# Cargo drone for hire

**Who and why**
- A rental firm lends electric cargo multirotor drones to contractors, who carry tools and samples to sites without roads.
- Crews change weekly. Landings are hard, and units ride loose in vans.

**Goals**
- Carry 8 kg. Hover with it for 15 minutes on at most 2.9 kW, with a fifth of the charge left.
- Take-off mass under 25 kg, the limit of the operating class.
- Full thrust at least 1.6 times the loaded weight.
- Enough lift to land after one drive fails.
- Land fully loaded at 1 m/s without lasting damage.

**Size**
- Ready to fly: inside a 2.5 x 2.5 m landing pad.
- Packed: inside a van bay 850 mm wide, deep and high. One person packs it without tools.

**Must fit**
- Loads bolt up from below with four M5 screws on a 150 mm square. The largest box is 380 x 260 x 230 mm high.
- Power comes from the fleet's 22.2 V, 22 Ah packs, used in pairs at 44.4 V. Each is 206 x 91 x 61 mm, weighs 2.49 kg and has a QS8 plug. Packs are changed without tools.

**Safety and service**
- The pilot can stop all rotors from outside their reach, even if the flight control hangs.
- A damaged blade, arm or ground contact is replaced with hand tools.

**Environment**
- Flown in dry weather. Stands outdoors in sun, dust and dew.

**Volume and cost**
- 100 a year.
- Build cost up to €7,000 each. Tooling up to €30,000 in all.

**Design reasoning**

## What 25 kg and a hard landing ask

I budget 16 kg for the craft with its packs. Parts and cables now add up to about 16.7 kg, so it takes off at 24.7 kg.

- Weight: 24.7 x 9.81 = 242 N, or 40 N a rotor with six.
- Structure: 80 N up at each rotor, just above the 75 N I expect at full speed.
- Touch-down: ½ x 24.7 x 1² = 12.4 J.

## Lift inside the pad, storage inside the van

| Choice | Option at the brief's limits, on the pad at any heading | Result |
|---|---|---|
| Rotors | Four, 988 mm propellers | Most disc area, but with one drive lost the craft can't balance |
| | Eight, 634 mm | Two more arms add about 2.2 kg and break 25 kg |
| | **Six** | One lost and its opposite idling leaves four at 242 / 4 = 61 N |
| Arms | Fold sideways | Rotors lie √(251² + 519²) = 577 mm from the centre: over 1.2 m across |
| | Unplug | Loose parts and open connectors in a rental van |
| | **Fold down** | 668 mm across the hanging rotors |
| Canopy | Injection moulded | A large tool, when the blades' two moulds already draw on the €30,000 |
| | Aluminium | Screens the satellite receiver |
| | **Vacuum formed** | One simple tool |

Six rotors could fill the pad with 780 mm propellers on 860 mm arms. Those arms would reach 653 mm below a fold that is 615 mm above the floor. I take 690 mm propellers at 770 mm radius. The discs clear each other by nearly 80 mm, and a hanging arm clears the floor by 52 mm.

## Direct drive

The discs cover 2.24 m². Ideal hover power is 242^1.5 / √(2 x 1.225 x 2.24) = 1.6 kW. At 55% overall efficiency that is 2.92 kW, just over the limit.

| Per rotor | Needed | Available |
|---|---|---|
| Hover, 2,900 rpm | 1.4 N m | 1.8 N m continuous |
| Full thrust, 4,000 rpm | 2.5 N m | 2.6 N m briefly, 0.08 N m/A x 33 A |

No reducer is needed: 120 rpm/V x 44.4 V gives 5,300 rpm unloaded. The lower of two 6901 bearings takes the thrust and a 30 N preload: 105 N, against a static rating above 1 kN.

A blade pulls 0.066 kg x 0.155 m x (419 rad/s)² = 1.8 kN. A steel bush, spigoted into both hub plates, takes it in double shear: 1,800 / (2 x 14.1 mm²) = 64 MPa. The clamping screw carries none of it. The blades fold on these bushes.

## An arm that can't unlock under thrust

The arm is a 30 x 27 mm carbon tube. At the socket's mouth it sees 80 N x 478 mm / 912 mm³ = 42 MPa.

At the fold, thrust makes 80 x 0.519 = 41.5 N m. Two tails behind the pin press on the fork's floor, 19 mm back, with 2.2 kN. The pin's mean shear at its 5.5 mm relief is 48 MPa. Flight load therefore bypasses the lock.

The lock is a sprung 6° wedge over the tails. It takes up play, and carries the arm's weight on the ground. Two knobs pushed inward free it. Disc springs give the fold 3 N m of friction, which takes 3 x 1.57 = 4.7 J out of a falling arm.

Shoulder screws in reamed holes key socket, tube and motor mount, so the rotor stands upright.

## A thin frame with depth

Each arm's moment becomes a push and a pull in two plates 38 mm apart: 80 N x 574 mm / 39 mm = 1.2 kN. The lower plate is 1.2 mm and closed. The upper is 1.5 mm and cut to a truss. Six folded walls close the sides.

The load hangs from four posts that tie both plates together. I estimate 360 MPa in the plates at a loaded touch-down, against a yield of 500. That is still to be tested.

## Gear that springs

The gear is 16 x 1.5 mm tube. Welding would soften finished T6 tube, so it is bent and welded in T4, then heat treated whole. I estimate that it springs back from 14 J. Rubber-lined clamps hold it to the frame, and foam sleeves meet the ground.

Between the payload plate and the brace's fittings there are 264 mm. The gear's clamps stand 298 mm apart.

## Packs, leads and the stop

Both packs lie on top, since the load has the space below. They are in series: at the power limit, 2,900 / 44.4 = 65 A in hover. Pulling either plug cuts everything. There is no main fuse, because it could stop all six rotors in flight. Each arm has its own 40 A fuse. A short ahead of these meets no fuse: the packs' protection boards must break it, which is to be tested.

Arm leads run over an 18 mm roller at the fold and then inside the tube. Each speed controller sits in its motor mount, on a cover that cools it.

A gate on the distribution board cuts all six throttle lines, past the flight controller. A button on the belly or the pilot's radio shuts it.

## Pieces and processes at 100 a year

| Pieces | Material | Process and what it asks |
|---|---|---|
| Centre plates | 7075-T6 | Laser-cut, flat |
| Walls, battery tray | 5052-H32 | Laser-cut, bent |
| Payload plate | 6061-T6 | Laser-cut, countersunk |
| Arm brackets, sockets | 7075-T6 | Milled, sockets turned first; pockets need cutter radii |
| Motor mounts, hub yokes, bells, bases | 6061-T6 | Milled or turned |
| Fold and lock pins | 420 stainless | Turned, hardened, ground |
| Canopy | ASA | Vacuum formed; 3° draft |
| Blades, 600 of each hand | PA6-GF30 | Injection moulded; 2° draft, and a 9 mm root cored out so that it doesn't sink |
| Gear | 6061-T6 | Bent or sawn tube, welded |
| Skid sleeves | Foam | Moulded |
| Terminal guard | PA12 | Powder printed |

Bought: arm tubes, motor sets, bearings, speed controllers, packs, avionics, plugs, hinges and plunger.

## Assembly and service

1. Weld and heat treat the gear.
2. Fit board, walls, posts and payload plate to the lower plate.
3. Build each motor and arm on the bench, thread its leads, and screw it down.
4. Close the frame with the upper plate, then clamp on the gear.
5. Fit tray, avionics, packs and canopy, and last the balanced propellers.

A canopy on friction hinges opens 100° once its plunger is pulled. Packs are held by straps. With the tray out and its lead clamp opened, an arm leaves after eight screws and its two plugs.

## Check

- **8 kg load:** frame and thrust are sized for it; to be tested.
- **15 minutes, 2.9 kW:** not shown. 0.8 x 977 Wh / 2,920 W = 16 minutes in calm air with new packs, but 20 W too much. Mass or losses must fall; to be tested.
- **Under 25 kg:** 24.7 kg on paper, not yet shown. Only 0.3 kg is left for the board's fuses and gate, which aren't in the model yet, so every unit is weighed.
- **Thrust 1.6:** 6 x 75 / 242 = 1.86 by estimate; to be tested.
- **One drive lost:** 61 N of 75 N a rotor, but at 2.0 N m against 1.8 continuous, so the heating time must be worked out, and without independent yaw; to be tested.
- **1 m/s landing:** 12.4 of 14 J while the rotors carry the weight; to be tested. Without them, the weight adds 0.24 J per mm that the gear sinks, and 7 mm would pass 14 J: the sink must be measured, and the tube made stronger if it is more. A free drop of 100 mm brings 24 J and would bend the gear.
- **Pad:** met, about 2,230 of 2,500 mm over the tips.
- **Van bay:** fits on paper, 668 x 729 x 743 of 850 mm each way, with the folded blades strapped to the arms. Those straps aren't in the model yet and must be added. How the arms bear a loose ride must be worked out.
- **Packing and pack change without tools:** pack change is met, with plunger, battery straps and plugs. Packing needs only the arms' knobs, but isn't met until the blade straps are added.
- **Load box and M5 square:** met: 230 of 264 mm high, 260 of 298 mm wide, length open, M5 nuts on 150 mm.
- **Fleet packs:** met, in a 220 mm tray; foam takes lengths 5 mm over or under.
- **Stop from outside:** provided; to be tested.
- **Hand-tool repair:** met for arms (eight screws) and foam sleeves (pulled off). A damaged blade is replaced with its whole balanced propeller; the firm has yet to be asked.
- **Sun, dust, dew:** to be tested. The board is varnished, but body and motors are unsealed, so this is no rain machine. Sealed bearings must be specified.
- **Cost and tooling:** not costed; quotes are needed against €7,000 and €30,000. The formed canopy, laser-cut frame and bought tubes serve the aim.

design.py (build123d, millimetres) builds the pieces and their assembly, and ends with product, the parts list, where each made piece names the folder of its shop programs. Its other words: bodies: what moves as one, the first standing still; joins: how the copies of a body hold; joints: a tree, each at 0 in the pose drawn; stops: copies that meet at the end of a range; springs: their two ends; cables: drawn only; order: each copy with the way it comes from, and how far; show: about six seconds of the product at work; carries: the load of its use; yearly: how many are made in a year; spec: the ratings, loads, sizes and flows of such a product; drives: what moves each axis; tools: tool points with their payload; balances: it walks, flies, swims or balances. Part 1 of 4:

FILE: design.py
"""Cargo hexacopter: six fold-down arms with direct-drive rotors, a hinged canopy and a welded skid gear."""

import functools
import math
from bisect import bisect

from build123d import *


# ---------------------------------------------------------------- layout
MOTOR_R, ARM_Z = 770, 623
ARM_ANGLES = range(0, 360, 60)
PROP_ANGLES = (88, 150, 24, 80, 150, 29)
SENSES = (-1, 1, -1, 1, -1, 1)  # 1: anticlockwise from above
CHAMFER, COLLAR_CHAMFER = 0.5, 0.3
PITCH = {3: 0.5, 4: 0.7, 5: 0.8, 6: 1}
CLEAR = {3: 3.4, 4: 4.5, 5: 5.5, 6: 6.6}
DRILL_POINT = 140

# ---------------------------------------------------------------- centre frame
BODY_R, FACE_HALF = 240, 48  # twelve sides: a short one at each arm, a long one between
LONG_R = BODY_R * math.cos(math.radians(30)) + FACE_HALF / 2
BELLY_T, DECK_T, WALL_T, FRAME_GAP = 1.2, 1.5, 1, 38
FLOOR_Z, ROOF_Z = ARM_Z - FRAME_GAP / 2, ARM_Z + FRAME_GAP / 2
BELLY_Z, DECK_Z = FLOOR_Z - BELLY_T, ROOF_Z + DECK_T
WALL_L, WALL_R, WALL_BEND = 152, LONG_R - 2.2, 1
WALL_LIP, WALL_EAR = 6, (16, 15)  # each wall is a channel, screwed to both plates through an ear at each end of its lips
RIM_SCREW_R, RIM_SCREW_X = 220, (WALL_L - WALL_EAR[0]) / 2
LOAD_POST_D, LOAD_POST_XY = 10, 95
PAYLOAD_SQUARE, PAYLOAD_T, PAYLOAD_BAR, PAYLOAD_GAP = 150, 4, 8, 5  # four M5 on a 150 square
PAYLOAD_Z, PAYLOAD_EAR, SPACER_D = BELLY_Z - PAYLOAD_GAP - PAYLOAD_T, 20, 12
SUNK_HEAD = 11.2  # ISO 10642 M5: the heads lie flush, and the load seats flat on the plate
CLINCH = {3: (6.3, 1.5, 4.2), 4: (7.9, 2, 5.4), 5: (8.7, 2, 6.4)}  # body, height, hole
STANDOFF_D, STANDOFF_L = 4.2, 8
# The upper plate is cut to a truss from bracket to bracket, and the closed lower plate takes the shear: 90 MPa at 2.5 g
HATCH, DECK_CORNER = [(166, 0), (84, 80)], 8  # a quarter of it; the distribution board lifts out through it
LEAD_WINDOW = (123, 156, 46)  # its place along y and its size
DECK_WINDOWS = [[(126, 74), (172, 30), (200, 30), (200, 46), (184, 74)], [(112, 100), (172, 100), (148, 140), (112, 140)]]  # in each quarter

# ---------------------------------------------------------------- canopy
GASKET_T, GASKET_W, GASKET_SQUEEZE = 6, 6, 0.3
RIM_Z = DECK_Z + GASKET_T * (1 - GASKET_SQUEEZE)
SHOULDER_Z, TOP_Z, TOP_INSET = 710, 735, 35
CANOPY_T, CANOPY_INSET, CANOPY_DRAFT, CANOPY_EDGE = 1.8, 0.5, 3, 4
RIB_R, RIB_H, CROSS_RIB_H = 8, 3, 2.5
RIBS_ALONG_X = [(-112, 155), (0, 194), (112, 155)]  # y, half length
RIBS_ALONG_Y = [(-124, 147), (124, 147)]  # x, half length
HUMP_Y, HUMP_TOP, HUMP_SIZE, HUMP_DRAFT = 166, 743, (76, 54), 30
HINGE_X, HINGE_L, HINGE_HOLES, HINGE_LEAF, KNUCKLE_D = 56, 38, 24, 1.2, 4
HINGE_Z, HINGE_SCREW_Z, CANOPY_OPEN = DECK_Z + 2.1, 657, 100
# A strip bonded inside the wall takes both hinges' friction, and leaves 20 MPa to the plastic
BACKING, BACKING_T, BACKING_FOOT = (150, 36), 1.5, RIM_Z + 1.5
LAMP_Z, LAMP_D, PANEL_PLAY = 666, 6, 0.2  # the lamp looks out between the hinges
LATCH_Z, LATCH_D, LATCH_PIN, LATCH_TRAVEL = 659, 8, 4, 5  # a sprung plunger, captive in the canopy
STAY_Z, STAY_AT, STAY_PAD = 680, (212, -32), (28, 28, 6)
LATCH_W, LATCH_H, LATCH_BACK, LATCH_FOOT, LATCH_HOLES = 22, 23, 213, 12, 12

# ---------------------------------------------------------------- arm fold (x from the centre, z from the arm's axis)
PIVOT_X, PIVOT_Z, PIN_D, PIN_PLAY, FOLD = 251, -8, 6, 0.03, 90
LOCK_X, LOCK_Z, LOCK_TRAVEL = 234, 9, 8
# The lock pin is a self-locking wedge between its slot's roof and the ears' tails. It runs on by LOCK_RESERVE to take up 0.3 of tolerance and wear
LOCK_D, LOCK_TOP, LOCK_UNDER, WEDGE, LOCK_RESERVE, LOCK_SLOT, SLOT_CORNER = 8, 3, 2.7, 6, 3, 6.2, 1.5
# The fold is a friction hinge: two disc springs draw the pin's head, the ears and a washer against one cheek with 1350 N.
PIN_HEAD, FRICTION_D, DISC_SPRING, DISC_CONE = 10, 14, (12.5, 6.2, 0.7), 0.1
ROLLER_D, ROLLER_L = 18, 12  # the leads bend round it at three diameters
BRACKET_BACK, BRACKET_W, FORK_W, FORK_FILLET = 190, 42, 26.2, 5.5
WEB_BACK, WEB_FRONT, NOSE_SLOPE = 206, 219, 17
CHEEK_WINDOW, CHEEK_WINDOW_AT, CHEEK_CORNER = (19, 19), (193, -15), 3.5  # it lightens the bracket behind the web
DECK_SCREWS, BELLY_SCREWS = [[(x, y) for x in row for y in (-17, 17)] for row in ((196, 215), (216, 232))]  # a key passes the gear's arches
EAR_DROP, EAR_W, EAR_GAP, TAIL_X, TAIL_RAMP = 7, 25, 13, 229, 3
WEDGE_END = 243
WIRE_HOLE, WEB_HOLE_Z, LONG_BUSH_L, SHORT_BUSH_L = 13, -3, 8, 6
SPRING_D, SPRING_WIRE, SPRING_FREE, SPRING_COILS, SPRING_BACK, SPRING_SEAT = 4.5, 0.5, 30, 15, 209, 1
SPRING_L, SPRING_BORE = LOCK_X - LOCK_D / 2 + SPRING_SEAT - SPRING_BACK, 5
KNOB_D, KNOB_L, KNOB_PLAY = 10, 6, 0.2
SLEEVE_D, SOCKET_X, SOCKET_L, SOCKET_FLOOR, SLEEVE_RUN_OUT = 35, 263, 29, 5, 0.5

# ---------------------------------------------------------------- arm and motor mount (x from the rotor's axis)
TUBE_D, TUBE_WALL, GLUE = 30, 1.5, 0.15  # stock roll-wrapped carbon tube
INSERT_L, INSERT_BORE, INSERT_BAND, INSERT_FLANGE, TUBE_SCREW = 30, 24, (18, 6), 1.4, 14  # the band's bore and width hold the threads
END_GAP = 0.3  # on both sides of each insert's flange: nothing bottoms, and the shoulder screws alone set the arm's length
KEY_D, KEY_L, KEY_PLAY = 4, 3, 0.02  # shoulder screws in reamed holes key socket, tube and mount: the rotor stands upright within 0.3 degrees
SPOT_D, SPOT_DEPTH = 6.5, 0.5
MOUNT_BACK, MOUNT_NOSE, MOUNT_W, MOUNT_TOP, MOUNT_BOTTOM = -48, 44, 50, 15, -10
MOUNT_SLEEVE, MOUNT_FLOOR, MOUNT_BORE, MOUNT_ROOF = 34, 5, 30.15, 3.5
NOTCH_W, NOTCH_DEPTH, MOUNT_CORNER, MOUNT_CUT, MOUNT_BLEND = 22, 5, 4, (16, 7), 12
MOUNT_VENT, VENT_X, VENT_Z = (40, 3), -2, (0, 6)
LUG_L, LUG_W, LUG_DROP, LUG_FILLET, SLIT_W, SLIT_L, PINCH_Z = 9, 13, 26, 5.5, 2.5, 22, -21.5
BAY = [(-46, 8.5), (-27, 23), (33, 23), (37, 12)]  # half the controller's bay
BAY_FILLET, PHASE_X, PHASE_SLOT = 5.5, 33, (8, 20)
COVER_T, COVER_SCREWS = 1.5, [(x, s * y) for x, y in ((-42, 15.5), (38, 20)) for s in (-1, 1)]
ESC_X, ESC_SIZE, ESC_SCREWS = -2, (52, 32, 15), 26
BULLET_PIN, BULLET_SLEEVE, ESC_BLOCK = (3.5, 5), (5, 8), (6, 19, 5.5)  # the phases' plugs pass their grommet
FEED_PLUG, FEED_NOSE = (14, 7, 12), (12, 5.4, 9)  # keyed; with the cover shut it can't back out of its socket
PHASE_Y, PHASE_Z, FEED_Y, FEED_Z, THROTTLE_Z = (-5.6, 0, 5.6), 7.7, 3.2, -1, 5
TUBE_X = SOCKET_X + SOCKET_FLOOR
TUBE_L = MOTOR_R + MOUNT_BACK - MOUNT_FLOOR - TUBE_X

# ---------------------------------------------------------------- motor (z from the mount's top face)
MOTOR_D, MOTOR_PCD, PILOT_D, PILOT_L = 88, 40, 28, 2
PILOT_DEPTH = 2.5  # the pilot's pocket in the mount is blind: its floor keeps the phase leads from all that turns
BEARING_BORE, BEARING_D, BEARING_W, BEARING_Z = 12, 24, 6, (2, 19)  # 6901, clearance C3
FOOT_D, SEAT_D, TOWER_D, SHOULDER_D = 56, 52, 30, 21
STACK_Z, STACK_H, STATOR_D, SLOTS, COIL_RISE = 7, 12, 80, 36, 3.5
BASE_FLOOR, BASE_WALL, LIGHTENING_D, KEY_W = 8, 2, 8, 3.4
RING_Z, RING_H, RING_WALL, MAGNET_T, POLES = 3, 21, 1.5, 2, 42
BELL_RIM, BELL_CROWN, BELL_UNDER, BELL_TOP, BELL_BOSS_D, BELL_SPIGOT = 27, 31, 27, 34, 32, 3
SPOKES, SPOKE_W, WINDOW_R, WINDOW_FILLET = 5, 8, (19, 39.5), 3.5
HEAD_D, HEAD_H, COLLAR_D, RETAINER_T, SHAFT_HOLLOW = 15, 3, 15.5, 3.5, (8, 16)
# The outer rings are pressed in (N7). The inner rings slide on the shaft (g6), and a wave spring over the upper one sets their preload.
BEARING_SEAT, SHAFT_D = BEARING_D - 0.015, BEARING_BORE - 0.01
BELL_BORE = 12.5  # reamed H7: the journal passes it with 0.5 of play, and only the shaft's step is pressed in
BELL_SEAT, SEAT_LEAD = BELL_BORE + 0.04, 0.8
TOWER_TOP = BEARING_Z[1] + BEARING_W

# ---------------------------------------------------------------- propeller
HUB_PCD, HUB_D, HUB_W, HUB_NECK, HUB_T, HUB_BORE = 22, 30, 26, 7, 3, 10
BLADE_X, ROOT_R, ROOT_T, ROOT_PLAY, BLADE_FOLD = 29, 12, 9, 0.4, 91.5
BUSH_D, BUSH_PLAY, THRUST_D, THRUST_T = 8, 0.2, 20, 0.5
# The bush is spigoted into both plates and clamped solid, so that the screw carries none of the blade's pull: 1.8 kN at 4000 rpm
# gives 63 MPa of shear in the spigots and 55 MPa on the reamed holes. A wave spring sets the blade's friction to 0.2 N m, twice its weight's moment
SPIGOT_D, SPIGOT_L, SPIGOT_PLAY, BUSH_BORE, WAVE_GAP = 6, 2.7, 0.03, 4.2, 0.6
HUB_GAP = ROOT_T + 2 * THRUST_T + WAVE_GAP
ROOT_SEAT = ROOT_T / 2 + THRUST_T
ROOT_Z = BELL_TOP + HUB_NECK + HUB_T + ROOT_SEAT
BLADE_DRAFT = 2
# The root is only slotted from below: its skin, boss, ribs and the neck's rims are as thick as the mould allows
ROOT_SKIN, ROOT_RIB, ROOT_RIB_Y, ROOT_RIM, CORE_END, CORE_FLARE, CORE_CORNER = 4.2, 4.4, 3.2, 2, 36, (29, -14), 0.9
# From the pivot: x, leading edge y, chord, leading edge z, pitch angle, thickness, edge land, camber.
# Two blades lift 75 N at 4000 rpm and 2.5 N m. Their leading edges rise from the root, then fall away to drooped tips.
# The edges keep a land that the melt can fill
BLADE = [
    (14, ROOT_R, 2 * ROOT_R, 0, 0, ROOT_T, ROOT_T, 0),
    (26, 13, 35, 2.5, 13, 7.4, 2.8, 0.4),
    (42, 15, 56, 5, 20, 4.7, 1.5, 1.4),
    (62, 17, 68, 6, 20, 4.6, 1.1, 2.2),
    (88, 18, 70, 6, 18, 4.4, 1, 2.2),
    (122, 17, 63, 5, 14.5, 4.2, 1, 2),
    (162, 16, 53, 4, 11.5, 3.8, 1, 1.6),
    (212, 14, 45, 3, 9, 3.2, 1, 1.3),
    (262, 12, 38, 2.5, 7.5, 2.7, 1, 1),
    (293, 11, 34, 2, 6.5, 2.4, 1, 0.9),
    (302, 5, 28, -2, 5, 2.1, 1, 0.7),
    (310, -6, 19, -8, 4, 1.8, 1, 0.3),
    (316, -16, 10, -13, 3, 1.4, 1, 0.1),
]

# ---------------------------------------------------------------- landing gear
GEAR_D, GEAR_WALL, GEAR_BEND, GEAR_BORE, VENT_D = 16, 1.5, 50, 16.25, 3
TRACK, ARCH_Y, SPLAY, RAIL_Z = 556, 168, 9.3, 320
FOAM_D, FOAM_L, FOAM_Y, FOAM_GRIP, FOAM_RIBS, FOAM_GROOVE = 28, 104, 240, 1, 6, 0.7
SKID_Z, SKID_STRAIGHT, TIP_ANGLE, TIP_L = FOAM_D / 2, 588, 45, 38
CAP_D, CAP_L, CAP_END, CAP_GRIP = 19, 16, 4, 0.6
TEE_D, TEE_END, TEE_L, TEE_SEAT, TEE_ROUND, FITTING_HOLE = 20, 11.5, 28, 10, 3, 12
SHOE_D, SHOE_L, SHOE_SEAT = 20, 26, 11
SADDLE_X, SADDLE_W, SADDLE_L, SADDLE_H, SADDLE_HOLES = 134, 12, 38, 13, 27  # each half of a clamp
PAD_T, PAD_SQUEEZE = 2, 0.3  # the clamps are lined with rubber
SADDLE_BORE = GEAR_D + 2 * (PAD_T - PAD_SQUEEZE)
ARCH_Z = BELLY_Z - SADDLE_H
SLOPE = math.tan(math.radians(SPLAY))
RAIL_X = TRACK / 2 - (RAIL_Z - SKID_Z) * SLOPE
ARCH_CORNER = TRACK / 2 - (ARCH_Z - SKID_Z) * SLOPE
ARCH_TANGENT = GEAR_BEND * math.tan(math.radians(90 - SPLAY) / 2)
ARCH_TOP = 2 * (ARCH_CORNER - ARCH_TANGENT)
LEG_L = (ARCH_Z - SKID_Z) / math.cos(math.radians(SPLAY)) - ARCH_TANGENT - SHOE_SEAT
RAIL_L, BRACE_L = 2 * (ARCH_Y - TEE_SEAT), 2 * (RAIL_X - TEE_SEAT)

# ---------------------------------------------------------------- power and avionics
PACK, PACK_X = (91, 206, 61), 93.5  # 6S 22 Ah
STRAP_W, STRAP_T, STRAP_Y = 20, 1.5, 55
TRAY_W, TRAY_T, TRAY_LIP, LIP_W, TRAY_BEND = 308, 1.5, 14, 40, 1.5
CUSHION_T, CUSHION_SQUEEZE = 10, 3  # foam on the lips takes packs 5 longer or shorter
TRAY_L, TRAY_Z = PACK[1] + 2 * (CUSHION_T - CUSHION_SQUEEZE), ROOF_Z + STANDOFF_L
TRAY_SCREWS = [(s * x, t * y) for x, y in ((148, 82), (36, 90)) for s in (1, -1) for t in (1, -1)]
TRAY_WINDOW, TRAY_MIDDLE, TRAY_WIRE_WAY = (70, 58), (56, 52), (66, 44, 26)
PACK_Z = TRAY_Z + TRAY_T
# Four hollow silicone balls of 0.4 N/mm carry 0.1 kg: 20 Hz, under half the rotors' 48 Hz in hover.
DAMPER_D, DAMPER_H, DAMPER_AT, DAMPER_NECK, DAMPER_WALL = 13, 10, (33, 38), 7, 0.9
SHELF, FC, FC_SCREWS = (80, 90), (50, 82, 16), (18, 30)
SHELF_Z = PACK_Z + DAMPER_H
FC_Z = SHELF_Z + TRAY_T
MAST_D, MAST_L, GNSS_D, GNSS_H, GNSS_FLOOR = 8, 76, 50, 14, 4
MAST_AT = (14, -8)  # two masts, off the middle of the receiver: its compass goes on one way only
BOARD_R, BOARD_T, BOARD_SCREW_R, BOARD_Z = 70, 2, 70, BELLY_Z + STANDOFF_L
BOARD_TOP = BOARD_Z + BOARD_T
OUTLET_R, SIGNAL_AT, LUG_AT = 62, (62, 19), (9, -46)
OUTLET_PINS, LUG_PINS = (OUTLET_R - 7.35, 3.6), (5, 2.54, 1.5)  # XT60PW; the terminals' pins a side, their pitch and hole
TERMINAL, LUG_T, LUG_BARREL, LUG_REACH = (13, 13, 9), 1.5, 7, 20
# The guard walls each terminal in, holds its lug straight, and with its lid covers all bare metal and grips the lead behind the lug
GUARD_H, GUARD_WALL, GUARD_PLAY, GUARD_REACH, LID_T, LID_PLUG = 16.3, 1.6, 0.3, 32, 2, 1.2
MAIN_D, MAIN_GRIP = 6.5, 0.5  # 8 AWG, silicone
SIGNAL_SIDES, THROTTLE_AT, AVIONICS_AT, STOP_AT, REMOTE_AT = (1, 1, -1, -1, -1, 1), (8, 23), (-14, 23), (-13.5, 38), (-5.5, 38)
LEAD_CLAMP_R, LEAD_CLAMP, LEAD_Z = 150, (8, 16, 17), BOARD_TOP + 4
MAIN_AT, MAIN_BODY, MAIN_HOLES, MAIN_POLES = (28, -165), (28, 14), 38, 14  # QS8
SENSOR_AT, SENSOR_SCREWS = (21, -109), 30
MAIN_WIRE_Z = BOARD_TOP + TERMINAL[2] + LUG_BARREL / 2
RADIO_AT, RADIO, RADIO_SCREWS = (14, -204), (54, 28, 12), 40
RECEIVER_AT, RECEIVER = (-32, 168), (24, 40, 11)
BUTTON_AT, BUTTON_D, BUTTON_L, BUTTON_HOLE = (40, 195), 12, 19, 12.2
ANTENNA_AT, ANTENNA_L, ANTENNA_LEAN, SMA_D, SMA_HOLE = (-52, -212), 84, 6, 6.35, 6.5
STUB_AT, STUB_D, STUB_L = (-24, 195), 8, 20  # the control link has an antenna under each side of the belly

BOTTOM = (Align.CENTER, Align.CENTER, Align.MIN)
TOP = (Align.CENTER, Align.CENTER, Align.MAX)
SIGNS = (1, -1)


# ================================================================ helpers
def polar(r, angle, across=0):
    c, s = math.cos(math.radians(angle)), math.sin(math.radians(angle))
    return r * c - across * s, r * s + across * c


def corners(x, y):
    return [(s * x, t * y) for s in SIGNS for t in SIGNS]


def body_outline(inset=0):
    """The twelve corners of the body, drawn in by inset."""
    half = FACE_HALF - inset * math.tan(math.radians(15))
    return [polar(BODY_R - inset, a, t) for a in ARM_ANGLES for t in (-half, half)]


def half_section(outside, inside=None):
    """The section of a turned piece from its outside and its bore, both (r, z) with z rising."""
    inside = inside or [(0, outside[0][1]), (0, outside[-1][1])]
    points = [*outside, *inside[::-1]]
    points = [p for p, q in zip(points, points[1:] + points[:1]) if p != q]
    return Face(Wire.make_polygon([(r, 0, z) for r, z in points]))


def rod(d, z0, z1, c=CHAMFER):
    """A chamfered outside diameter."""
    return [(d / 2 - c, z0), (d / 2, z0 + c), (d / 2, z1 - c), (d / 2 - c, z1)]


def bore(d, z0, z1, c=CHAMFER):
    """A bore with a lead-in at both mouths."""
    return [(d / 2 + c, z0), (d / 2, z0 + c), (d / 2, z1 - c), (d / 2 + c, z1)]


def groove(d, z, width):
    """The section of a groove down to diameter d."""
    return half_section([(d, z), (d, z + width)], [(d / 2, z), (d / 2, z + width)])


def drill_depth(d, depth):
    return depth + 3 * PITCH[d]


@functools.cache
def tapped(d, depth):
    """A blind tapped hole from z = 0 down: the thread, three pitches of core hole and the drill's point."""
    core, end = (d - PITCH[d]) / 2, -drill_depth(d, depth)
    point = core / math.tan(math.radians(DRILL_POINT / 2))
    return Solid.revolve(half_section([(0, end - point), (core, end), (core, -depth), (d / 2, -depth), (d / 2, 0)]), 360, Axis.Z)


def drilled(d, depth):
    """A blind hole from z = 0 down, with the drill's point."""
    point = d / 2 / math.tan(math.radians(DRILL_POINT / 2))
    return Solid.revolve(half_section([(0, -depth - point), (d / 2, -depth), (d / 2, 0)]), 360, Axis.Z)


def facing(at, way):
    """A place whose z axis points along way."""
    return Plane(origin=at, z_dir=way).location


def tapped_both_ends(d, depth, length):
    return [tapped(d, depth).moved(Pos(0, 0, length)), tapped(d, depth).moved(Rot(180, 0, 0))]


RIM_SCREWS = [polar(RIM_SCREW_R, a + 30, s * RIM_SCREW_X) for a in ARM_ANGLES for s in SIGNS]
LOAD_POSTS = corners(LOAD_POST_XY, LOAD_POST_XY)
DECK_HOLES, BELLY_HOLES = [[polar(x, a, y) for a in ARM_ANGLES for x, y in screws] for screws in (DECK_SCREWS, BELLY_SCREWS)]
SADDLES = corners(SADDLE_X, ARCH_Y)
SADDLE_SCREWS = [(x, y + s * SADDLE_HOLES / 2) for x, y in SADDLES for s in SIGNS]
BOARD_SCREWS = [polar(BOARD_SCREW_R, a - 90) for a in ARM_ANGLES]  # the first holds the terminals' guard too
HINGE_SCREWS_X = [s * (HINGE_X + t * HINGE_HOLES / 2) for t in SIGNS for s in SIGNS]
HINGE_SCREWS = [(x, -RIM_SCREW_R) for x in HINGE_SCREWS_X]  # the outer two go into the side wall's nuts
UPPER_RIM_SCREWS = [p for p in RIM_SCREWS if all(math.dist(p, q) > 1 for q in HINGE_SCREWS)]
MAIN_SOCKETS = [(s * MAIN_AT[0], MAIN_AT[1]) for s in SIGNS]
MAIN_SCREWS = [(x + s * MAIN_HOLES / 2, y) for x, y in MAIN_SOCKETS for s in SIGNS]
DECK_NUTS = HINGE_SCREWS[2:] + MAIN_SCREWS
LATCH_SCREWS = [(s * LATCH_HOLES / 2, LATCH_BACK + LATCH_FOOT / 2) for s in SIGNS]
RADIO_HOLES = [(RADIO_AT[0] + s * RADIO_SCREWS / 2, RADIO_AT[1]) for s in SIGNS]
SENSOR_HOLES = [(SENSOR_AT[0] + s * SENSOR_SCREWS / 2, SENSOR_AT[1]) for s in SIGNS]
BUTTON_CLAMP = (BUTTON_AT[0], LEAD_CLAMP_R)
MODULE_HOLES = SENSOR_HOLES + RADIO_HOLES + [polar(LEAD_CLAMP_R, a) for a in ARM_ANGLES] + [BUTTON_CLAMP]
STUBS = [(STUB_AT[0], s * STUB_AT[1]) for s in SIGNS]
MAST_HOLES = [(s * MAST_AT[0], MAST_AT[1]) for s in SIGNS]
MASTS = [(x, HUMP_Y + y) for x, y in MAST_HOLES]
TERMINALS = [(s * LUG_AT[0], LUG_AT[1]) for s in SIGNS]
MOTOR_SCREWS = [polar(MOTOR_PCD / 2, a) for a in range(45, 360, 90)]
LIGHTENING_HOLES = [polar(MOTOR_PCD / 2 - 0.5, a + s * 15) for a in range(0, 360, 90) for s in SIGNS]
HUB_SCREWS = [polar(HUB_PCD / 2, a) for a in range(45, 360, 90)]
PIVOTS = [(s * BLADE_X, 0) for s in SIGNS]
ESC_HOLES = [(ESC_X + s * ESC_SCREWS / 2, 0) for s in SIGNS]


# ================================================================ centre frame
@functools.cache
def plate_blank():
    """What both centre plates share: the outline, and the holes for side walls and posts."""
    with BuildSketch() as blank:
        Polygon(*body_outline(), align=None)
        fillet(blank.vertices(), 4)
        for d, places in ((3, RIM_SCREWS), (5, LOAD_POSTS)):
            with Locations(places):
                Circle(CLEAR[d] / 2, mode=Mode.SUBTRACT)
    return blank.sketch


def make_lower_plate():
    with BuildPart() as plate:
        with BuildSketch():
            add(plate_blank())
            for d, places in ((CLEAR[4], BELLY_HOLES), (CLINCH[4][2], SADDLE_SCREWS), (STANDOFF_D, BOARD_SCREWS), (CLEAR[3], MODULE_HOLES),
                              (SMA_HOLE, [ANTENNA_AT, *STUBS]), (BUTTON_HOLE, [BUTTON_AT])):
                with Locations(places):
                    Circle(d / 2, mode=Mode.SUBTRACT)
        extrude(amount=BELLY_T)
    return plate.part


def make_upper_plate():
    with BuildSketch() as windows:
        for outline in ([(0, 0), *HATCH, (0, HATCH[-1][1])], *DECK_WINDOWS):
            Polygon(*outline, align=None)
        mirror(about=Plane.YZ)
        mirror(about=Plane.XZ)
        with GridLocations(0, 2 * LEAD_WINDOW[0], 1, 2):
            Rectangle(*LEAD_WINDOW[1:])
        fillet(windows.vertices(), DECK_CORNER)
    with BuildPart() as plate:
        with BuildSketch():
            add(plate_blank())
            add(windows.sketch, mode=Mode.SUBTRACT)
            with Locations(MAIN_SOCKETS):
                RectangleRounded(MAIN_BODY[0] + 0.6, MAIN_BODY[1] + 0.6, 2, mode=Mode.SUBTRACT)
            for d, places in ((CLINCH[3][2], DECK_NUTS), (STANDOFF_D, TRAY_SCREWS), (CLEAR[3], [*LATCH_SCREWS, STAY_AT]), (CLEAR[4], DECK_HOLES + MASTS)):
                with Locations(places):
                    Circle(d / 2, mode=Mode.SUBTRACT)
        extrude(amount=DECK_T)
    return plate.part


WALL_NUT_Z = WALL_R - RIM_SCREW_R


@functools.cache
def wall_lip():
    """A lip of the side wall with its two ears; y is the distance from the wall's outside."""
    with BuildSketch() as lip:
        Rectangle(WALL_L, WALL_LIP, align=(Align.CENTER, Align.MIN))
        with GridLocations(2 * RIM_SCREW_X, 0, 2, 1):
            Rectangle(*WALL_EAR, align=(Align.CENTER, Align.MIN))
        fillet(lip.vertices().filter_by(lambda v: v.Y > WALL_LIP + 1 or 0 < v.Y and abs(v.X) < RIM_SCREW_X), 3)
        with Locations([(s * RIM_SCREW_X, WALL_NUT_Z) for s in SIGNS]):
            Circle(CLINCH[3][2] / 2, mode=Mode.SUBTRACT)
    return lip.sketch


def make_side_wall():
    """Its outside lies on z = 0, and both lips are folded up."""
    with BuildPart() as wall:
        with BuildSketch(Plane.YZ):
            RectangleRounded(FRAME_GAP, FRAME_GAP, WALL_BEND + WALL_T, align=(Align.CENTER, Align.MIN))
            with Locations((0, WALL_T)):
                RectangleRounded(FRAME_GAP - 2 * WALL_T, FRAME_GAP, WALL_BEND, align=(Align.CENTER, Align.MIN), mode=Mode.SUBTRACT)
        extrude(amount=WALL_L / 2, both=True)
        extrude(Plane.XZ * wall_lip(), FRAME_GAP, both=True, mode=Mode.INTERSECT)
    return wall.part


POST_THREAD = {3: 8, 4: 10, 5: 11}
LOAD_POST = rod(LOAD_POST_D, 0, FRAME_GAP)
MAST = rod(MAST_D, 0, MAST_L)


def make_load_post():
    with BuildPart() as post:
        revolve(half_section(LOAD_POST), Axis.Z)
        add(tapped_both_ends(5, POST_THREAD[5], FRAME_GAP), mode=Mode.SUBTRACT)
    return post.part


def make_antenna_mast():
    with BuildPart() as mast:
        revolve(half_section(MAST), Axis.Z)
        add(tapped_both_ends(4, POST_THREAD[4], MAST_L), mode=Mode.SUBTRACT)
    return mast.part


@functools.cache
def payload_flat():
    with BuildSketch() as flat:
        Rectangle(PAYLOAD_SQUARE + PAYLOAD_BAR, PAYLOAD_SQUARE + PAYLOAD_BAR)
        with PolarLocations(math.sqrt(2) * (PAYLOAD_SQUARE / 2 + LOAD_POST_XY) / 2, 4, 45):
            SlotOverall(math.sqrt(2) * (LOAD_POST_XY - PAYLOAD_SQUARE / 2) + PAYLOAD_EAR, PAYLOAD_EAR)
        RectangleRounded(PAYLOAD_SQUARE - PAYLOAD_BAR, PAYLOAD_SQUARE - PAYLOAD_BAR, 20, mode=Mode.SUBTRACT)
        with GridLocations(PAYLOAD_SQUARE, PAYLOAD_SQUARE, 2, 2):
            Circle(CLINCH[5][2] / 2, mode=Mode.SUBTRACT)
    return flat.sketch


def make_payload_plate():
    with BuildPart() as plate:
        extrude(payload_flat(), PAYLOAD_T)
        with Locations([facing((x, y, 0), (0, 0, -1)) for x, y in LOAD_POSTS]):
            CounterSinkHole(CLEAR[5] / 2, SUNK_HEAD / 2, PAYLOAD_T, 90)
    return plate.part


def make_payload_spacer():
    with BuildPart() as spacer:
        revolve(half_section(rod(SPACER_D, 0, PAYLOAD_GAP, COLLAR_CHAMFER), bore(CLEAR[5], 0, PAYLOAD_GAP, COLLAR_CHAMFER)), Axis.Z)
    return spacer.part


@functools.cache
def tray_floor():
    """The flat of the battery tray, up to the bends of its four lips."""
    with BuildSketch() as floor:
        RectangleRounded(TRAY_W, TRAY_L - 2 * TRAY_BEND - 3, 8)
        with GridLocations(2 * PACK_X, 0, 2, 1):
            Rectangle(LIP_W, TRAY_L - 2 * TRAY_BEND)
        with Locations([(s * PACK_X, 0) for s in SIGNS]), GridLocations(0, TRAY_WINDOW[1] + 8, 1, 3):
            RectangleRounded(*TRAY_WINDOW, 8, mode=Mode.SUBTRACT)
        with Locations(corners(PACK_X, STRAP_Y)), GridLocations(PACK[0] + STRAP_T, 0, 2, 1):
            SlotOverall(STRAP_W + 5, 3, rotation=90, mode=Mode.SUBTRACT)
        with GridLocations(0, 2 * TRAY_WIRE_WAY[0], 1, 2):
            RectangleRounded(*TRAY_WIRE_WAY[1:], 8, mode=Mode.SUBTRACT)
        RectangleRounded(*TRAY_MIDDLE, 8, mode=Mode.SUBTRACT)
        with Locations(TRAY_SCREWS):
            Circle(CLEAR[3] / 2, mode=Mode.SUBTRACT)
        with Locations(corners(*DAMPER_AT)):
            Circle(DAMPER_NECK / 2, mode=Mode.SUBTRACT)
    return floor.sketch


def make_battery_tray():
    with BuildPart() as lip:
        with BuildSketch(Plane.YZ):
            with Locations((TRAY_L / 2 - TRAY_BEND, TRAY_T + TRAY_BEND)):
                Circle(TRAY_BEND + TRAY_T)
                Circle(TRAY_BEND, mode=Mode.SUBTRACT)
                Rectangle(TRAY_LIP, TRAY_LIP, align=(Align.MIN, Align.MAX), mode=Mode.INTERSECT)
                with Locations((TRAY_BEND, 0)):
                    Rectangle(TRAY_T, TRAY_LIP, align=Align.MIN)
        extrude(amount=LIP_W / 2, both=True)
    with BuildPart() as tray:
        extrude(tray_floor(), TRAY_T)
        with Locations([Rot(0, 0, a) * Pos(s * PACK_X, 0) for a in (0, 180) for s in SIGNS]):
            add(lip.part)
    return tray.part


def make_controller_plate():
    with BuildPart() as plate:
        with BuildSketch():
            RectangleRounded(*SHELF, 7)
            RectangleRounded(2 * FC_SCREWS[0] - 10, 2 * FC_SCREWS[1] - 10, 6, mode=Mode.SUBTRACT)
            with Locations(corners(*FC_SCREWS)):
                Circle(CLEAR[3] / 2, mode=Mode.SUBTRACT)
            with Locations(corners(*DAMPER_AT)):
                Circle(DAMPER_NECK / 2, mode=Mode.SUBTRACT)
        extrude(amount=TRAY_T)
    return plate.part


def make_distribution_board():
    with BuildPart() as board:
        with BuildSketch():
            RegularPolygon(BOARD_R, 6, major_radius=False, rotation=30)
            with Locations(BOARD_SCREWS):
                Circle(1.6, mode=Mode.SUBTRACT)
            with Locations([polar(OUTLET_PINS[0], a, s * OUTLET_PINS[1]) for a in ARM_ANGLES for s in SIGNS]):
                Circle(1.35, mode=Mode.SUBTRACT)
            count, pitch, hole = LUG_PINS
            with Locations(TERMINALS), GridLocations(pitch, pitch, count, count):
                Circle(hole / 2, mode=Mode.SUBTRACT)
        extrude(amount=BOARD_T)
    return board.part


GUARD_POCKET, GUARD_SCREW_Y = TERMINAL[0] + 2 * GUARD_PLAY, -BOARD_SCREW_R - LUG_AT[1]
GUARD_LEAD_Z, BARREL_END = TERMINAL[2] + LUG_BARREL / 2, LUG_REACH + 1


@functools.cache
def guard_plan():
    """About the middle between the two terminals; the leads leave toward -y."""
    head, tail = GUARD_POCKET / 2 + GUARD_WALL, LUG_BARREL / 2 + GUARD_PLAY + GUARD_WALL
    with BuildSketch() as plan:
        Rectangle(2 * (LUG_AT[0] + head), 2 * head)
        Rectangle(2 * (LUG_AT[0] + tail), GUARD_REACH, align=(Align.CENTER, Align.MAX))
        fillet(plan.vertices(), 1)
        with Locations((0, GUARD_SCREW_Y)):
            Circle(CLEAR[3] / 2, mode=Mode.SUBTRACT)
    return plan.sketch


def make_terminal_guard():
    with BuildPart() as guard:
        extrude(guard_plan(), GUARD_H)
        with GridLocations(2 * LUG_AT[0], 0, 2, 1):
            Box(GUARD_POCKET, GUARD_POCKET, GUARD_H, align=BOTTOM, mode=Mode.SUBTRACT)
            with Locations((0, 0, TERMINAL[2] - GUARD_PLAY)):  # the lug's barrel
                Box(LUG_BARREL + GUARD_PLAY, BARREL_END, GUARD_H, align=(Align.CENTER, Align.MAX, Align.MIN), mode=Mode.SUBTRACT)
        with BuildSketch(Plane.XZ), Locations([(s * LUG_AT[0], GUARD_LEAD_Z + GUARD_H / 2) for s in SIGNS]):  # the lead's trough
            SlotCenterToCenter(GUARD_H, MAIN_D, rotation=90)
        extrude(amount=GUARD_REACH, mode=Mode.SUBTRACT)
    return guard.part


def make_terminal_lid():
    """A plug under it enters each terminal's pocket, and a pad presses each lead into its trough."""
    plug, pad = GUARD_POCKET - 2 * GUARD_PLAY, GUARD_H - GUARD_LEAD_Z - MAIN_D / 2 + MAIN_GRIP
    with BuildPart() as lid:
        extrude(guard_plan(), LID_T)
        with GridLocations(2 * LUG_AT[0], 0, 2, 1):
            Box(plug, plug, LID_PLUG, align=TOP)
            with Locations((0, -(BARREL_END + GUARD_REACH) / 2, 0)):
                Box(MAIN_D - 2 * GUARD_PLAY, GUARD_REACH - BARREL_END - 4, pad, align=TOP)
    return lid.part


# ================================================================ canopy
def canopy_wall(z):
    """How far the outside of a long side is from the centre at height z."""
    return LONG_R - CANOPY_INSET - (z - RIM_Z) * math.tan(math.radians(CANOPY_DRAFT))


def on_canopy(x, z, side, depth=0):
    """A place on the hinged (-1) or the latched (1) side, depth under its outside, with z pointing out."""
    lean = math.radians(CANOPY_DRAFT)
    return Plane((x, side * canopy_wall(z), z), (1, 0, 0), (0, side * math.cos(lean), math.sin(lean))).location * Pos(0, 0, -depth)


LAMP_PLACE, LATCH_PLACE = on_canopy(0, LAMP_Z, -1), on_canopy(0, LATCH_Z, 1)
CANOPY_HOLES = [(on_canopy(x, HINGE_SCREW_Z, -1), CLEAR[3]) for x in HINGE_SCREWS_X] + [(LAMP_PLACE, LAMP_D + PANEL_PLAY), (LATCH_PLACE, LATCH_D + PANEL_PLAY)]


@functools.cache
def canopy_body(wall=0, skirt=12):
    """The canopy's solid form, wall under its outside, running on past the rim by skirt."""
    slope = math.atan2(TOP_Z - SHOULDER_Z, TOP_INSET)
    inset = lambda z: LONG_R - canopy_wall(z) + CANOPY_EDGE
    knee = SHOULDER_Z - CANOPY_EDGE * math.tan((math.pi / 2 - slope) / 2)
    levels = [(RIM_Z - skirt, inset(RIM_Z - skirt)), (knee, inset(knee)), (TOP_Z - CANOPY_EDGE, TOP_INSET + CANOPY_EDGE * math.tan(slope / 2))]
    with BuildPart() as facets:
        loft([Face(Wire.make_polygon([(x, y, z) for x, y in body_outline(d)])) for z, d in levels], ruled=True)
    flare = 2 * (HUMP_TOP - SHOULDER_Z) * math.tan(math.radians(HUMP_DRAFT))
    with BuildPart() as hump:
        for z, w, h in ((SHOULDER_Z - CANOPY_EDGE, flare, flare / 2), (HUMP_TOP - CANOPY_EDGE, 0, 0)):
            with BuildSketch(Plane.XY.offset(z)), Locations((0, HUMP_Y)):
                Rectangle(HUMP_SIZE[0] + w, HUMP_SIZE[1] + h)
        loft(ruled=True)
    rounded = [part.solid().offset_3d(None, CANOPY_EDGE - wall, kind=Kind.ARC) for part in (facets.part, hump.part)]
    beads = []
    for ribs, height, turn in ((RIBS_ALONG_X, RIB_H, 0), (RIBS_ALONG_Y, CROSS_RIB_H, 90)):
        for across, half in ribs:
            with BuildPart() as bead:
                with BuildSketch():
                    SlotCenterToCenter(2 * half, 2 * (RIB_R - wall))
                    split(bisect_by=Plane.XZ, keep=Keep.TOP)
                revolve(axis=Axis.X)
            beads.append(Rot(0, 0, turn) * Pos(0, across, TOP_Z + height - RIB_R) * Rot(90, 0, 0) * bead.part.solid())
    return rounded[0].fuse(rounded[1], *beads)


def make_canopy():
    with BuildPart() as canopy:
        add(canopy_body())
        add(canopy_body(CANOPY_T), mode=Mode.SUBTRACT)
        split(bisect_by=Plane.XY.offset(RIM_Z))
        add([place * Pos(0, 0, -2 * CANOPY_T) * Solid.make_cylinder(d / 2, 4 * CANOPY_T) for place, d in CANOPY_HOLES], mode=Mode.SUBTRACT)
    return canopy.part


BACKING_PLACE = on_canopy(0, HINGE_SCREW_Z, -1, CANOPY_T + BACKING_T)


def make_hinge_backing():
    """y = 0 is the line of the hinges' screws."""
    with BuildPart() as strip:
        with BuildSketch():
            with Locations((0, BACKING_FOOT - HINGE_SCREW_Z)):
                RectangleRounded(*BACKING, 4, align=(Align.CENTER, Align.MIN))
            with Locations([(x, 0) for x in HINGE_SCREWS_X]):
                Circle(CLEAR[3] / 2, mode=Mode.SUBTRACT)
            with Locations((0, LAMP_Z - HINGE_SCREW_Z)):
                Circle((LAMP_D + PANEL_PLAY) / 2, mode=Mode.SUBTRACT)
        extrude(amount=BACKING_T)
    return strip.part


def make_canopy_gasket():
    """It cushions the rim. The body isn't sealed: the gap at the hinges and the arm roots vent the packs, and the board is varnished."""
    with BuildPart() as gasket:
        with BuildSketch():
            Polygon(*body_outline(-CANOPY_INSET), align=None)
            Polygon(*body_outline(GASKET_W), align=None, mode=Mode.SUBTRACT)
            with Locations((0, -LONG_R)):
                Rectangle(2 * HINGE_X + HINGE_L + 16, 40, mode=Mode.SUBTRACT)
        extrude(amount=GASKET_T)
    return gasket.part


@functools.cache
def latch_side():
    """The latch block from the side: it stands behind the gasket, and its top is chamfered to lead the plunger in."""
    with BuildSketch(Plane.YZ) as side:
        with Locations((LATCH_BACK, 0)):
            Rectangle(LATCH_FOOT, LATCH_H, align=Align.MIN)
        chamfer(side.vertices().group_by(Axis.Y)[-1].sort_by(Axis.X)[-1], 4)
    return side.sketch


LATCH_EYE, LATCH_EYE_L = Pos(0, 0, -DECK_Z) * on_canopy(0, LATCH_Z, 1, LATCH_TRAVEL), LATCH_FOOT + 3


def make_latch_block():
    with BuildPart() as block:
        extrude(latch_side(), LATCH_W / 2, both=True)
        with Locations([facing((x, y, 0), (0, 0, -1)) for x, y in LATCH_SCREWS]):
            add(tapped(3, POST_THREAD[3]), mode=Mode.SUBTRACT)
        with Locations(LATCH_EYE):
            Cylinder((LATCH_PIN + PANEL_PLAY) / 2, LATCH_EYE_L, align=TOP, mode=Mode.SUBTRACT)
    return block.part


# ================================================================ arm fold
@functools.cache
def bracket_side():
    """A cheek of the arm bracket: its nose is round about the fold pin."""
    half, nose = FRAME_GAP / 2, FRAME_GAP / 2 + PIVOT_Z
    with BuildSketch(Plane.XZ) as side:
        with BuildLine():
            Polyline((PIVOT_X + nose, PIVOT_Z), (PIVOT_X + nose, half - NOSE_SLOPE), (PIVOT_X + nose - NOSE_SLOPE, half), (BRACKET_BACK, half), (BRACKET_BACK, -half), (PIVOT_X, -half))
            CenterArc((PIVOT_X, PIVOT_Z), nose, -90, 90)
        make_face()
    return side.sketch


@functools.cache
def lock_slot():
    with BuildSketch(Plane.XZ) as slot:
        with Locations((LOCK_X - LOCK_TRAVEL - LOCK_D / 2, LOCK_Z + LOCK_TOP)):
            RectangleRounded(LOCK_TRAVEL + LOCK_D + LOCK_RESERVE, LOCK_SLOT, SLOT_CORNER, align=(Align.MIN, Align.MAX))
    return slot.sketch


@functools.cache
def cheek_window():
    with BuildSketch(Plane.XZ) as window:
        with Locations(CHEEK_WINDOW_AT):
            RectangleRounded(*CHEEK_WINDOW, CHEEK_CORNER, align=Align.MIN)
    return window.sketch


def make_arm_bracket():
    half = FRAME_GAP / 2
    with BuildPart() as bracket:
        extrude(bracket_side(), BRACKET_W / 2, both=True)
        # The fork; its floor stops the arm spread, and the floor's front edge stops it folded.
        for back, floor in ((WEB_FRONT, PIVOT_Z - EAR_DROP), (WEB_BACK - 60, -half)):
            with BuildSketch(Plane.XY.offset(floor)), Locations((back + 30, 0)):
                RectangleRounded(60, FORK_W, FORK_FILLET)
            extrude(amount=FRAME_GAP, mode=Mode.SUBTRACT)
        with Locations((PIVOT_X - EAR_DROP, 0, 0)):
            Box(60, FORK_W, FRAME_GAP, align=(Align.MIN, Align.CENTER, Align.CENTER), mode=Mode.SUBTRACT)
        for opening in (lock_slot(), cheek_window()):
            extrude(opening, BRACKET_W, both=True, mode=Mode.SUBTRACT)
        for d, side in ((PIN_HEAD, 1), (PIN_D, -1)):
            with Locations(facing((PIVOT_X, 0, PIVOT_Z), (0, side, 0))):
                Cylinder(d / 2, BRACKET_W, align=BOTTOM, mode=Mode.SUBTRACT)
        with Locations(facing((WEB_BACK - 1, 0, WEB_HOLE_Z), (1, 0, 0))):
            Cylinder(WIRE_HOLE / 2, WEB_FRONT - WEB_BACK + 2, align=BOTTOM, mode=Mode.SUBTRACT)
        with Locations(facing((SPRING_BACK, 0, LOCK_Z), (1, 0, 0))):
            Cylinder(SPRING_BORE / 2, SPRING_L, align=BOTTOM, mode=Mode.SUBTRACT)
        with Locations([facing((x, y, s * half), (0, 0, s)) for s, screws in zip(SIGNS, (DECK_SCREWS, BELLY_SCREWS)) for x, y in screws]):
            add(tapped(4, POST_THREAD[4]), mode=Mode.SUBTRACT)
    return bracket.part


SOCKET_BORE = TUBE_D + 2 * GLUE
SOCKET_OUT = [(SLEEVE_D / 2, 0), (SLEEVE_D / 2, SOCKET_L - 1), (SLEEVE_D / 2 - 1, SOCKET_L)]
SOCKET_IN = [(WIRE_HOLE / 2, 0), (WIRE_HOLE / 2, SOCKET_FLOOR - 1), (WIRE_HOLE / 2 + 1, SOCKET_FLOOR), (SOCKET_BORE / 2, SOCKET_FLOOR), *bore(SOCKET_BORE, 0, SOCKET_L)[2:]]
WEDGE_RISE = math.tan(math.radians(WEDGE))
TAIL_TOP, EAR_TOP = [LOCK_Z - LOCK_UNDER + (x - LOCK_X) * WEDGE_RISE for x in (TAIL_X, WEDGE_END)]
EAR_BOTTOM, EAR_L = PIVOT_Z - EAR_DROP, SOCKET_X - TAIL_X
EAR_SIDE = [(0, EAR_BOTTOM), (0, EAR_TOP), (WEDGE_END - SOCKET_X, EAR_TOP), (-EAR_L, TAIL_TOP), (-EAR_L, EAR_BOTTOM + TAIL_RAMP), (TAIL_RAMP - EAR_L, EAR_BOTTOM)]


def make_arm_socket():
    """Along x from the back of the sleeve; the ramp on the tails pushes the lock pin back as the arm is raised, and their sloping tops take its wedge."""
    with BuildPart() as socket:
        revolve(half_section(SOCKET_OUT, SOCKET_IN).rotate(Axis.Y, 90), Axis.X)
        with BuildSketch(Plane.XZ.offset(EAR_GAP / 2), Plane.XZ.offset(-EAR_W / 2)):
            Polygon(*EAR_SIDE, align=None)
            with Locations((PIVOT_X - SOCKET_X, PIVOT_Z)):
                Circle(PIN_D / 2, mode=Mode.SUBTRACT)
        extrude(amount=(EAR_W - EAR_GAP) / 2, dir=(0, -1, 0))
        revolve(groove(SLEEVE_D, -SLEEVE_RUN_OUT, SLEEVE_RUN_OUT).rotate(Axis.Y, 90), Axis.X, mode=Mode.SUBTRACT)
        with Locations(facing((SOCKET_FLOOR + TUBE_SCREW, 0, SPOT_DEPTH - SLEEVE_D / 2), (0, 0, -1))):
            Cylinder(SPOT_D / 2, 2, align=BOTTOM, mode=Mode.SUBTRACT)
            Cylinder(KEY_D / 2, 8, mode=Mode.SUBTRACT)
    return socket.part


PIN_R = (PIN_D - PIN_PLAY) / 2
PIN_TOP, PIN_SEAT, PIN_SHOULDER, PIN_END = -BRACKET_W / 2 - 2, -EAR_W / 2, BRACKET_W / 2 + 1, BRACKET_W / 2 + 11
PIN_HEAD_R, PIN_SLOT = (PIN_HEAD - PIN_PLAY) / 2, 1.5
FOLD_PIN = [*rod(2 * PIN_HEAD_R, PIN_TOP, PIN_SEAT)[:2], (PIN_HEAD_R, PIN_SEAT), (PIN_R, PIN_SEAT), (PIN_R, PIN_SHOULDER - CHAMFER), (2.5, PIN_SHOULDER), *rod(5, PIN_SHOULDER, PIN_END, 0.6)[2:]]
PIN_RELIEFS = [(PIN_D - 0.5, PIN_SEAT, 0.9), (3.8, PIN_SHOULDER, 1.6)]  # for the grinding wheel, and for the M5 thread
LOCK_HALF, STUD_RELIEF = BRACKET_W / 2 + KNOB_PLAY, (2.9, 1.6)
LOCK_END = [(LOCK_D / 2, LOCK_HALF - 0.3), (LOCK_D / 2 - 0.3, LOCK_HALF), (2, LOCK_HALF), (2, LOCK_HALF + KNOB_L - 0.6), (1.4, LOCK_HALF + KNOB_L)]
KNOB = [(KNOB_D / 2 - CHAMFER, 0), (KNOB_D / 2, CHAMFER), (KNOB_D / 2, KNOB_L - 1.5), (KNOB_D / 2 - 1.5, KNOB_L)]


def make_fold_pin():
    """Its head slides in one cheek and bears, greased, on the ear; the slot holds it while the nut is set."""
    with BuildPart() as pin:
        revolve(half_section(FOLD_PIN), Axis.Z)
        for relief in PIN_RELIEFS:
            revolve(groove(*relief), Axis.Z, mode=Mode.SUBTRACT)
        with Locations((0, 0, PIN_TOP)):
            Box(2 * PIN_HEAD, PIN_SLOT, PIN_SLOT, align=BOTTOM, mode=Mode.SUBTRACT)
    return pin.part

def make_lock_pin():
    """Its upper flat slides on the slot's roof; the lower one is the wedge."""
    with BuildPart() as pin:
        revolve(half_section([(r, -z) for r, z in LOCK_END[::-1]] + LOCK_END), Axis.Z)
        d, w = STUD_RELIEF
        for z in (LOCK_HALF, -LOCK_HALF - w):
            revolve(groove(d, z, w), Axis.Z, mode=Mode.SUBTRACT)
        with Locations((0, LOCK_TOP, 0), Pos(0, -LOCK_UNDER, 0) * Rot(0, 0, 180 + WEDGE)):
            Box(2 * LOCK_D, LOCK_D, 2 * LOCK_HALF, align=(Align.CENTER, Align.MIN, Align.CENTER), mode=Mode.SUBTRACT)
        with Locations(facing((SPRING_SEAT - LOCK_D / 2, 0, 0), (-1, 0, 0))):
            Cylinder(SPRING_BORE / 2, LOCK_D, align=BOTTOM, mode=Mode.SUBTRACT)
    return pin.part


def make_lock_knob():
    with BuildPart() as knob:
        revolve(half_section(KNOB), Axis.Z)
        Cylinder(2, KNOB_L, align=BOTTOM, mode=Mode.SUBTRACT)
    return knob.part


def make_lock_spring():
    with BuildPart() as spring:
        Cylinder(SPRING_D / 2, SPRING_L, align=BOTTOM)
        Cylinder(SPRING_D / 2 - SPRING_WIRE, SPRING_L, align=BOTTOM, mode=Mode.SUBTRACT)
    return spring.part


# ================================================================ arm
def make_arm_tube():
    """Along x from the socket's floor. Its three key holes are reamed in one jig."""
    end = INSERT_FLANGE + 2 * END_GAP
    with BuildPart() as tube:
        with BuildSketch(Plane.YZ.offset(end)):
            Circle(TUBE_D / 2)
            Circle(TUBE_D / 2 - TUBE_WALL, mode=Mode.SUBTRACT)
        extrude(amount=TUBE_L - 2 * end)
        with Locations((TUBE_SCREW, 0, 0)):
            Cylinder(KEY_D / 2, TUBE_D, align=TOP, mode=Mode.SUBTRACT)
        with Locations((TUBE_L - TUBE_SCREW, 0, 0)):
            Cylinder(KEY_D / 2, 2 * TUBE_D, rotation=(90, 0, 0), mode=Mode.SUBTRACT)
    return tube.part


INSERT_D, FLANGE_D = TUBE_D - 2 * TUBE_WALL - 2 * GLUE, TUBE_D - 0.4
INSERT_OUT = [*rod(FLANGE_D, 0, INSERT_FLANGE)[:2], (FLANGE_D / 2, INSERT_FLANGE), (INSERT_D / 2, INSERT_FLANGE), *rod(INSERT_D, 0, INSERT_L)[2:]]
INSERT_SCREW, BAND_RAMP = TUBE_SCREW - END_GAP, (INSERT_BORE - INSERT_BAND[0]) / 2
BAND = bore(INSERT_BAND[0], INSERT_SCREW - INSERT_BAND[1] / 2 - BAND_RAMP, INSERT_SCREW + INSERT_BAND[1] / 2 + BAND_RAMP, BAND_RAMP)
INSERT_MOUTHS = bore(INSERT_BORE, 0, INSERT_L, COLLAR_CHAMFER)
INSERT_IN = [*INSERT_MOUTHS[:2], *BAND, *INSERT_MOUTHS[2:]]


def make_tube_insert():
    """The tube's screw places and clocks it while the glue sets; its flange guards the tube's cut end."""
    with BuildPart() as insert:
        revolve(half_section(INSERT_OUT, INSERT_IN), Axis.Z)
        with Locations((0, 0, INSERT_SCREW)):
            Cylinder(1.5, TUBE_D, rotation=(0, 90, 0), mode=Mode.SUBTRACT)
    return insert.part


@functools.cache
def mount_plan():
    """The box under the motor, with its notched nose."""
    half, (along, across) = MOUNT_W / 2, MOUNT_CUT
    with BuildSketch() as plan:
        with BuildLine():
            Polyline((MOUNT_NOSE, NOTCH_W / 2), (MOUNT_NOSE, half), (MOUNT_BACK + along, half), (MOUNT_BACK, half - across),
                     (MOUNT_BACK, across - half), (MOUNT_BACK + along, -half), (MOUNT_NOSE, -half), (MOUNT_NOSE, -NOTCH_W / 2))
            ThreePointArc((MOUNT_NOSE, -NOTCH_W / 2), (MOUNT_NOSE - NOTCH_DEPTH, 0), (MOUNT_NOSE, NOTCH_W / 2))
        make_face()
        fillet(plan.vertices().filter_by_position(Axis.X, MOUNT_BACK + 1, 0), MOUNT_BLEND)
        fillet(plan.vertices().filter_by_position(Axis.X, 0, MOUNT_NOSE + 1), MOUNT_CORNER)
    return plan.sketch


@functools.cache
def mount_bay():
    with BuildSketch() as bay:
        Polygon(*[(x, -y) for x, y in BAY], *BAY[::-1], align=None)
        fillet(bay.vertices(), BAY_FILLET)
    return bay.sketch


@functools.cache
def mount_sleeve():
    """The sleeve's section with the pinch lug, as (y, z)."""
    with BuildSketch() as section:
        Circle(SLEEVE_D / 2)
        Rectangle(LUG_W, LUG_DROP, align=(Align.CENTER, Align.MAX))
        fillet(section.vertices().filter_by_position(Axis.Y, 1 - LUG_DROP, -5), LUG_FILLET)
        fillet(section.vertices().group_by(Axis.Y)[0], 2)
    return section.sketch


MOUTH_X = MOUNT_BACK - MOUNT_SLEEVE
SIDE_SCREW_X = MOUNT_BACK - MOUNT_FLOOR - TUBE_SCREW
PINCH_SEAT = LUG_W / 2 - 0.5


def make_motor_mount():
    with BuildPart() as mount:
        extrude(Plane.YZ.offset(MOUTH_X) * mount_sleeve(), MOUNT_SLEEVE, dir=(1, 0, 0))
        with Locations((MOUTH_X + LUG_L, 0, -SLEEVE_D / 2)):
            Box(MOUNT_SLEEVE, MOUNT_W, LUG_DROP, align=(Align.MIN, Align.CENTER, Align.MAX), mode=Mode.SUBTRACT)
        extrude(Plane.XY.offset(MOUNT_BOTTOM) * mount_plan(), MOUNT_TOP - MOUNT_BOTTOM, dir=(0, 0, 1))
        extrude(Plane.XY.offset(MOUNT_BOTTOM) * mount_bay(), MOUNT_TOP - MOUNT_BOTTOM - MOUNT_ROOF, dir=(0, 0, 1), mode=Mode.SUBTRACT)
        # The arm's seat, and the way for the wires.
        seat = [*bore(MOUNT_BORE, MOUTH_X, 0)[:2], (MOUNT_BORE / 2, MOUNT_BACK - MOUNT_FLOOR), (WIRE_HOLE / 2, MOUNT_BACK - MOUNT_FLOOR), (WIRE_HOLE / 2, BAY[0][0] + 5)]
        revolve(half_section(seat).rotate(Axis.Y, 90), Axis.X, mode=Mode.SUBTRACT)
        with BuildSketch(Plane.XY.offset(-TUBE_D / 2 + 1)), Locations((MOUTH_X, 0)):
            SlotOverall(2 * SLIT_L, SLIT_W)
        extrude(amount=-LUG_DROP, mode=Mode.SUBTRACT)
        with Locations(facing((MOUTH_X + LUG_L / 2, -PINCH_SEAT, PINCH_Z), (0, -1, 0))):
            Cylinder(SPOT_D / 2, LUG_W, align=BOTTOM, mode=Mode.SUBTRACT)
            Cylinder(CLEAR[3] / 2, PINCH_SEAT, align=TOP, mode=Mode.SUBTRACT)
            Cylinder(1.5, 2 * LUG_W, align=TOP, mode=Mode.SUBTRACT)
        with Locations([facing((SIDE_SCREW_X, s * (SLEEVE_D / 2 - SPOT_DEPTH), 0), (0, s, 0)) for s in SIGNS]):
            Cylinder(SPOT_D / 2, 2, align=BOTTOM, mode=Mode.SUBTRACT)
            Cylinder(KEY_D / 2, 8, mode=Mode.SUBTRACT)
        # The motor's pilot and screws, and the slot for its three leads.
        with Locations((0, 0, MOUNT_TOP)):
            Cylinder(PILOT_D / 2, PILOT_DEPTH, align=TOP, mode=Mode.SUBTRACT)
        with BuildSketch(Plane.XY.offset(MOUNT_TOP)):
            with Locations(MOTOR_SCREWS):
                Circle(CLEAR[4] / 2)
            with Locations((PHASE_X, 0)):
                SlotOverall(PHASE_SLOT[1], PHASE_SLOT[0], rotation=90)
        extrude(amount=-MOUNT_ROOF, mode=Mode.SUBTRACT)
        # The vents of the controller's bay.
        with BuildSketch(Plane.XZ), Locations([(VENT_X, z) for z in VENT_Z]):
            SlotOverall(*MOUNT_VENT)
        extrude(amount=MOUNT_W, both=True, mode=Mode.SUBTRACT)
        with Locations([facing((x, y, MOUNT_BOTTOM), (0, 0, -1)) for x, y in COVER_SCREWS]):
            add(tapped(3, POST_THREAD[3]), mode=Mode.SUBTRACT)
    return mount.part


def make_mount_cover():
    """It carries the speed controller and is its heat sink."""
    with BuildPart() as cover:
        with BuildSketch():
            add(mount_plan())
            with Locations((MOUNT_BACK, 0)):
                Rectangle(1, MOUNT_W, mode=Mode.SUBTRACT)
            with Locations(COVER_SCREWS + ESC_HOLES):
                Circle(CLEAR[3] / 2, mode=Mode.SUBTRACT)
        extrude(amount=COVER_T)
    return cover.part


# ================================================================ motor
STACK_TOP = STACK_Z + STACK_H
BASE_OUT = [*rod(PILOT_D - 0.05, -PILOT_L, 0)[:2], ((PILOT_D - 0.05) / 2, 0), *rod(FOOT_D, 0, STACK_Z)[:2], (FOOT_D / 2, STACK_Z),
            ((SEAT_D - 0.05) / 2, STACK_Z), *rod(SEAT_D - 0.05, STACK_Z, STACK_TOP)[2:], (TOWER_D / 2, STACK_TOP), *rod(TOWER_D, STACK_TOP, TOWER_TOP)[2:]]
BASE_IN = [*bore(BEARING_SEAT, -PILOT_L, 0)[:2], (BEARING_SEAT / 2, BEARING_Z[0] + BEARING_W), (SHOULDER_D / 2, BEARING_Z[0] + BEARING_W),
           (SHOULDER_D / 2, BEARING_Z[1]), (BEARING_SEAT / 2, BEARING_Z[1]), *bore(BEARING_SEAT, 0, TOWER_TOP)[2:]]
RING_TOP, RING_BORE = RING_Z + RING_H, MOTOR_D - 2 * RING_WALL
BELL_LIP = RING_TOP - BELL_SPIGOT
BELL_OUT = [*rod(RING_BORE - 0.05, BELL_LIP, RING_TOP)[:2], ((RING_BORE - 0.05) / 2, RING_TOP), (MOTOR_D / 2, RING_TOP), (MOTOR_D / 2, BELL_RIM - 1), (MOTOR_D / 2 - 1, BELL_RIM),
            (WINDOW_R[1] + 1, BELL_RIM), (BELL_BOSS_D / 2, BELL_CROWN), *rod(BELL_BOSS_D, 0, BELL_TOP)[2:]]
BELL_IN = [(WINDOW_R[1] + 1, BELL_LIP), (WINDOW_R[1] + 1, RING_TOP), (BELL_BOSS_D / 2 + 2, BELL_UNDER), (BELL_BORE / 2, BELL_UNDER), *bore(BELL_BORE, 0, BELL_TOP)[2:]]
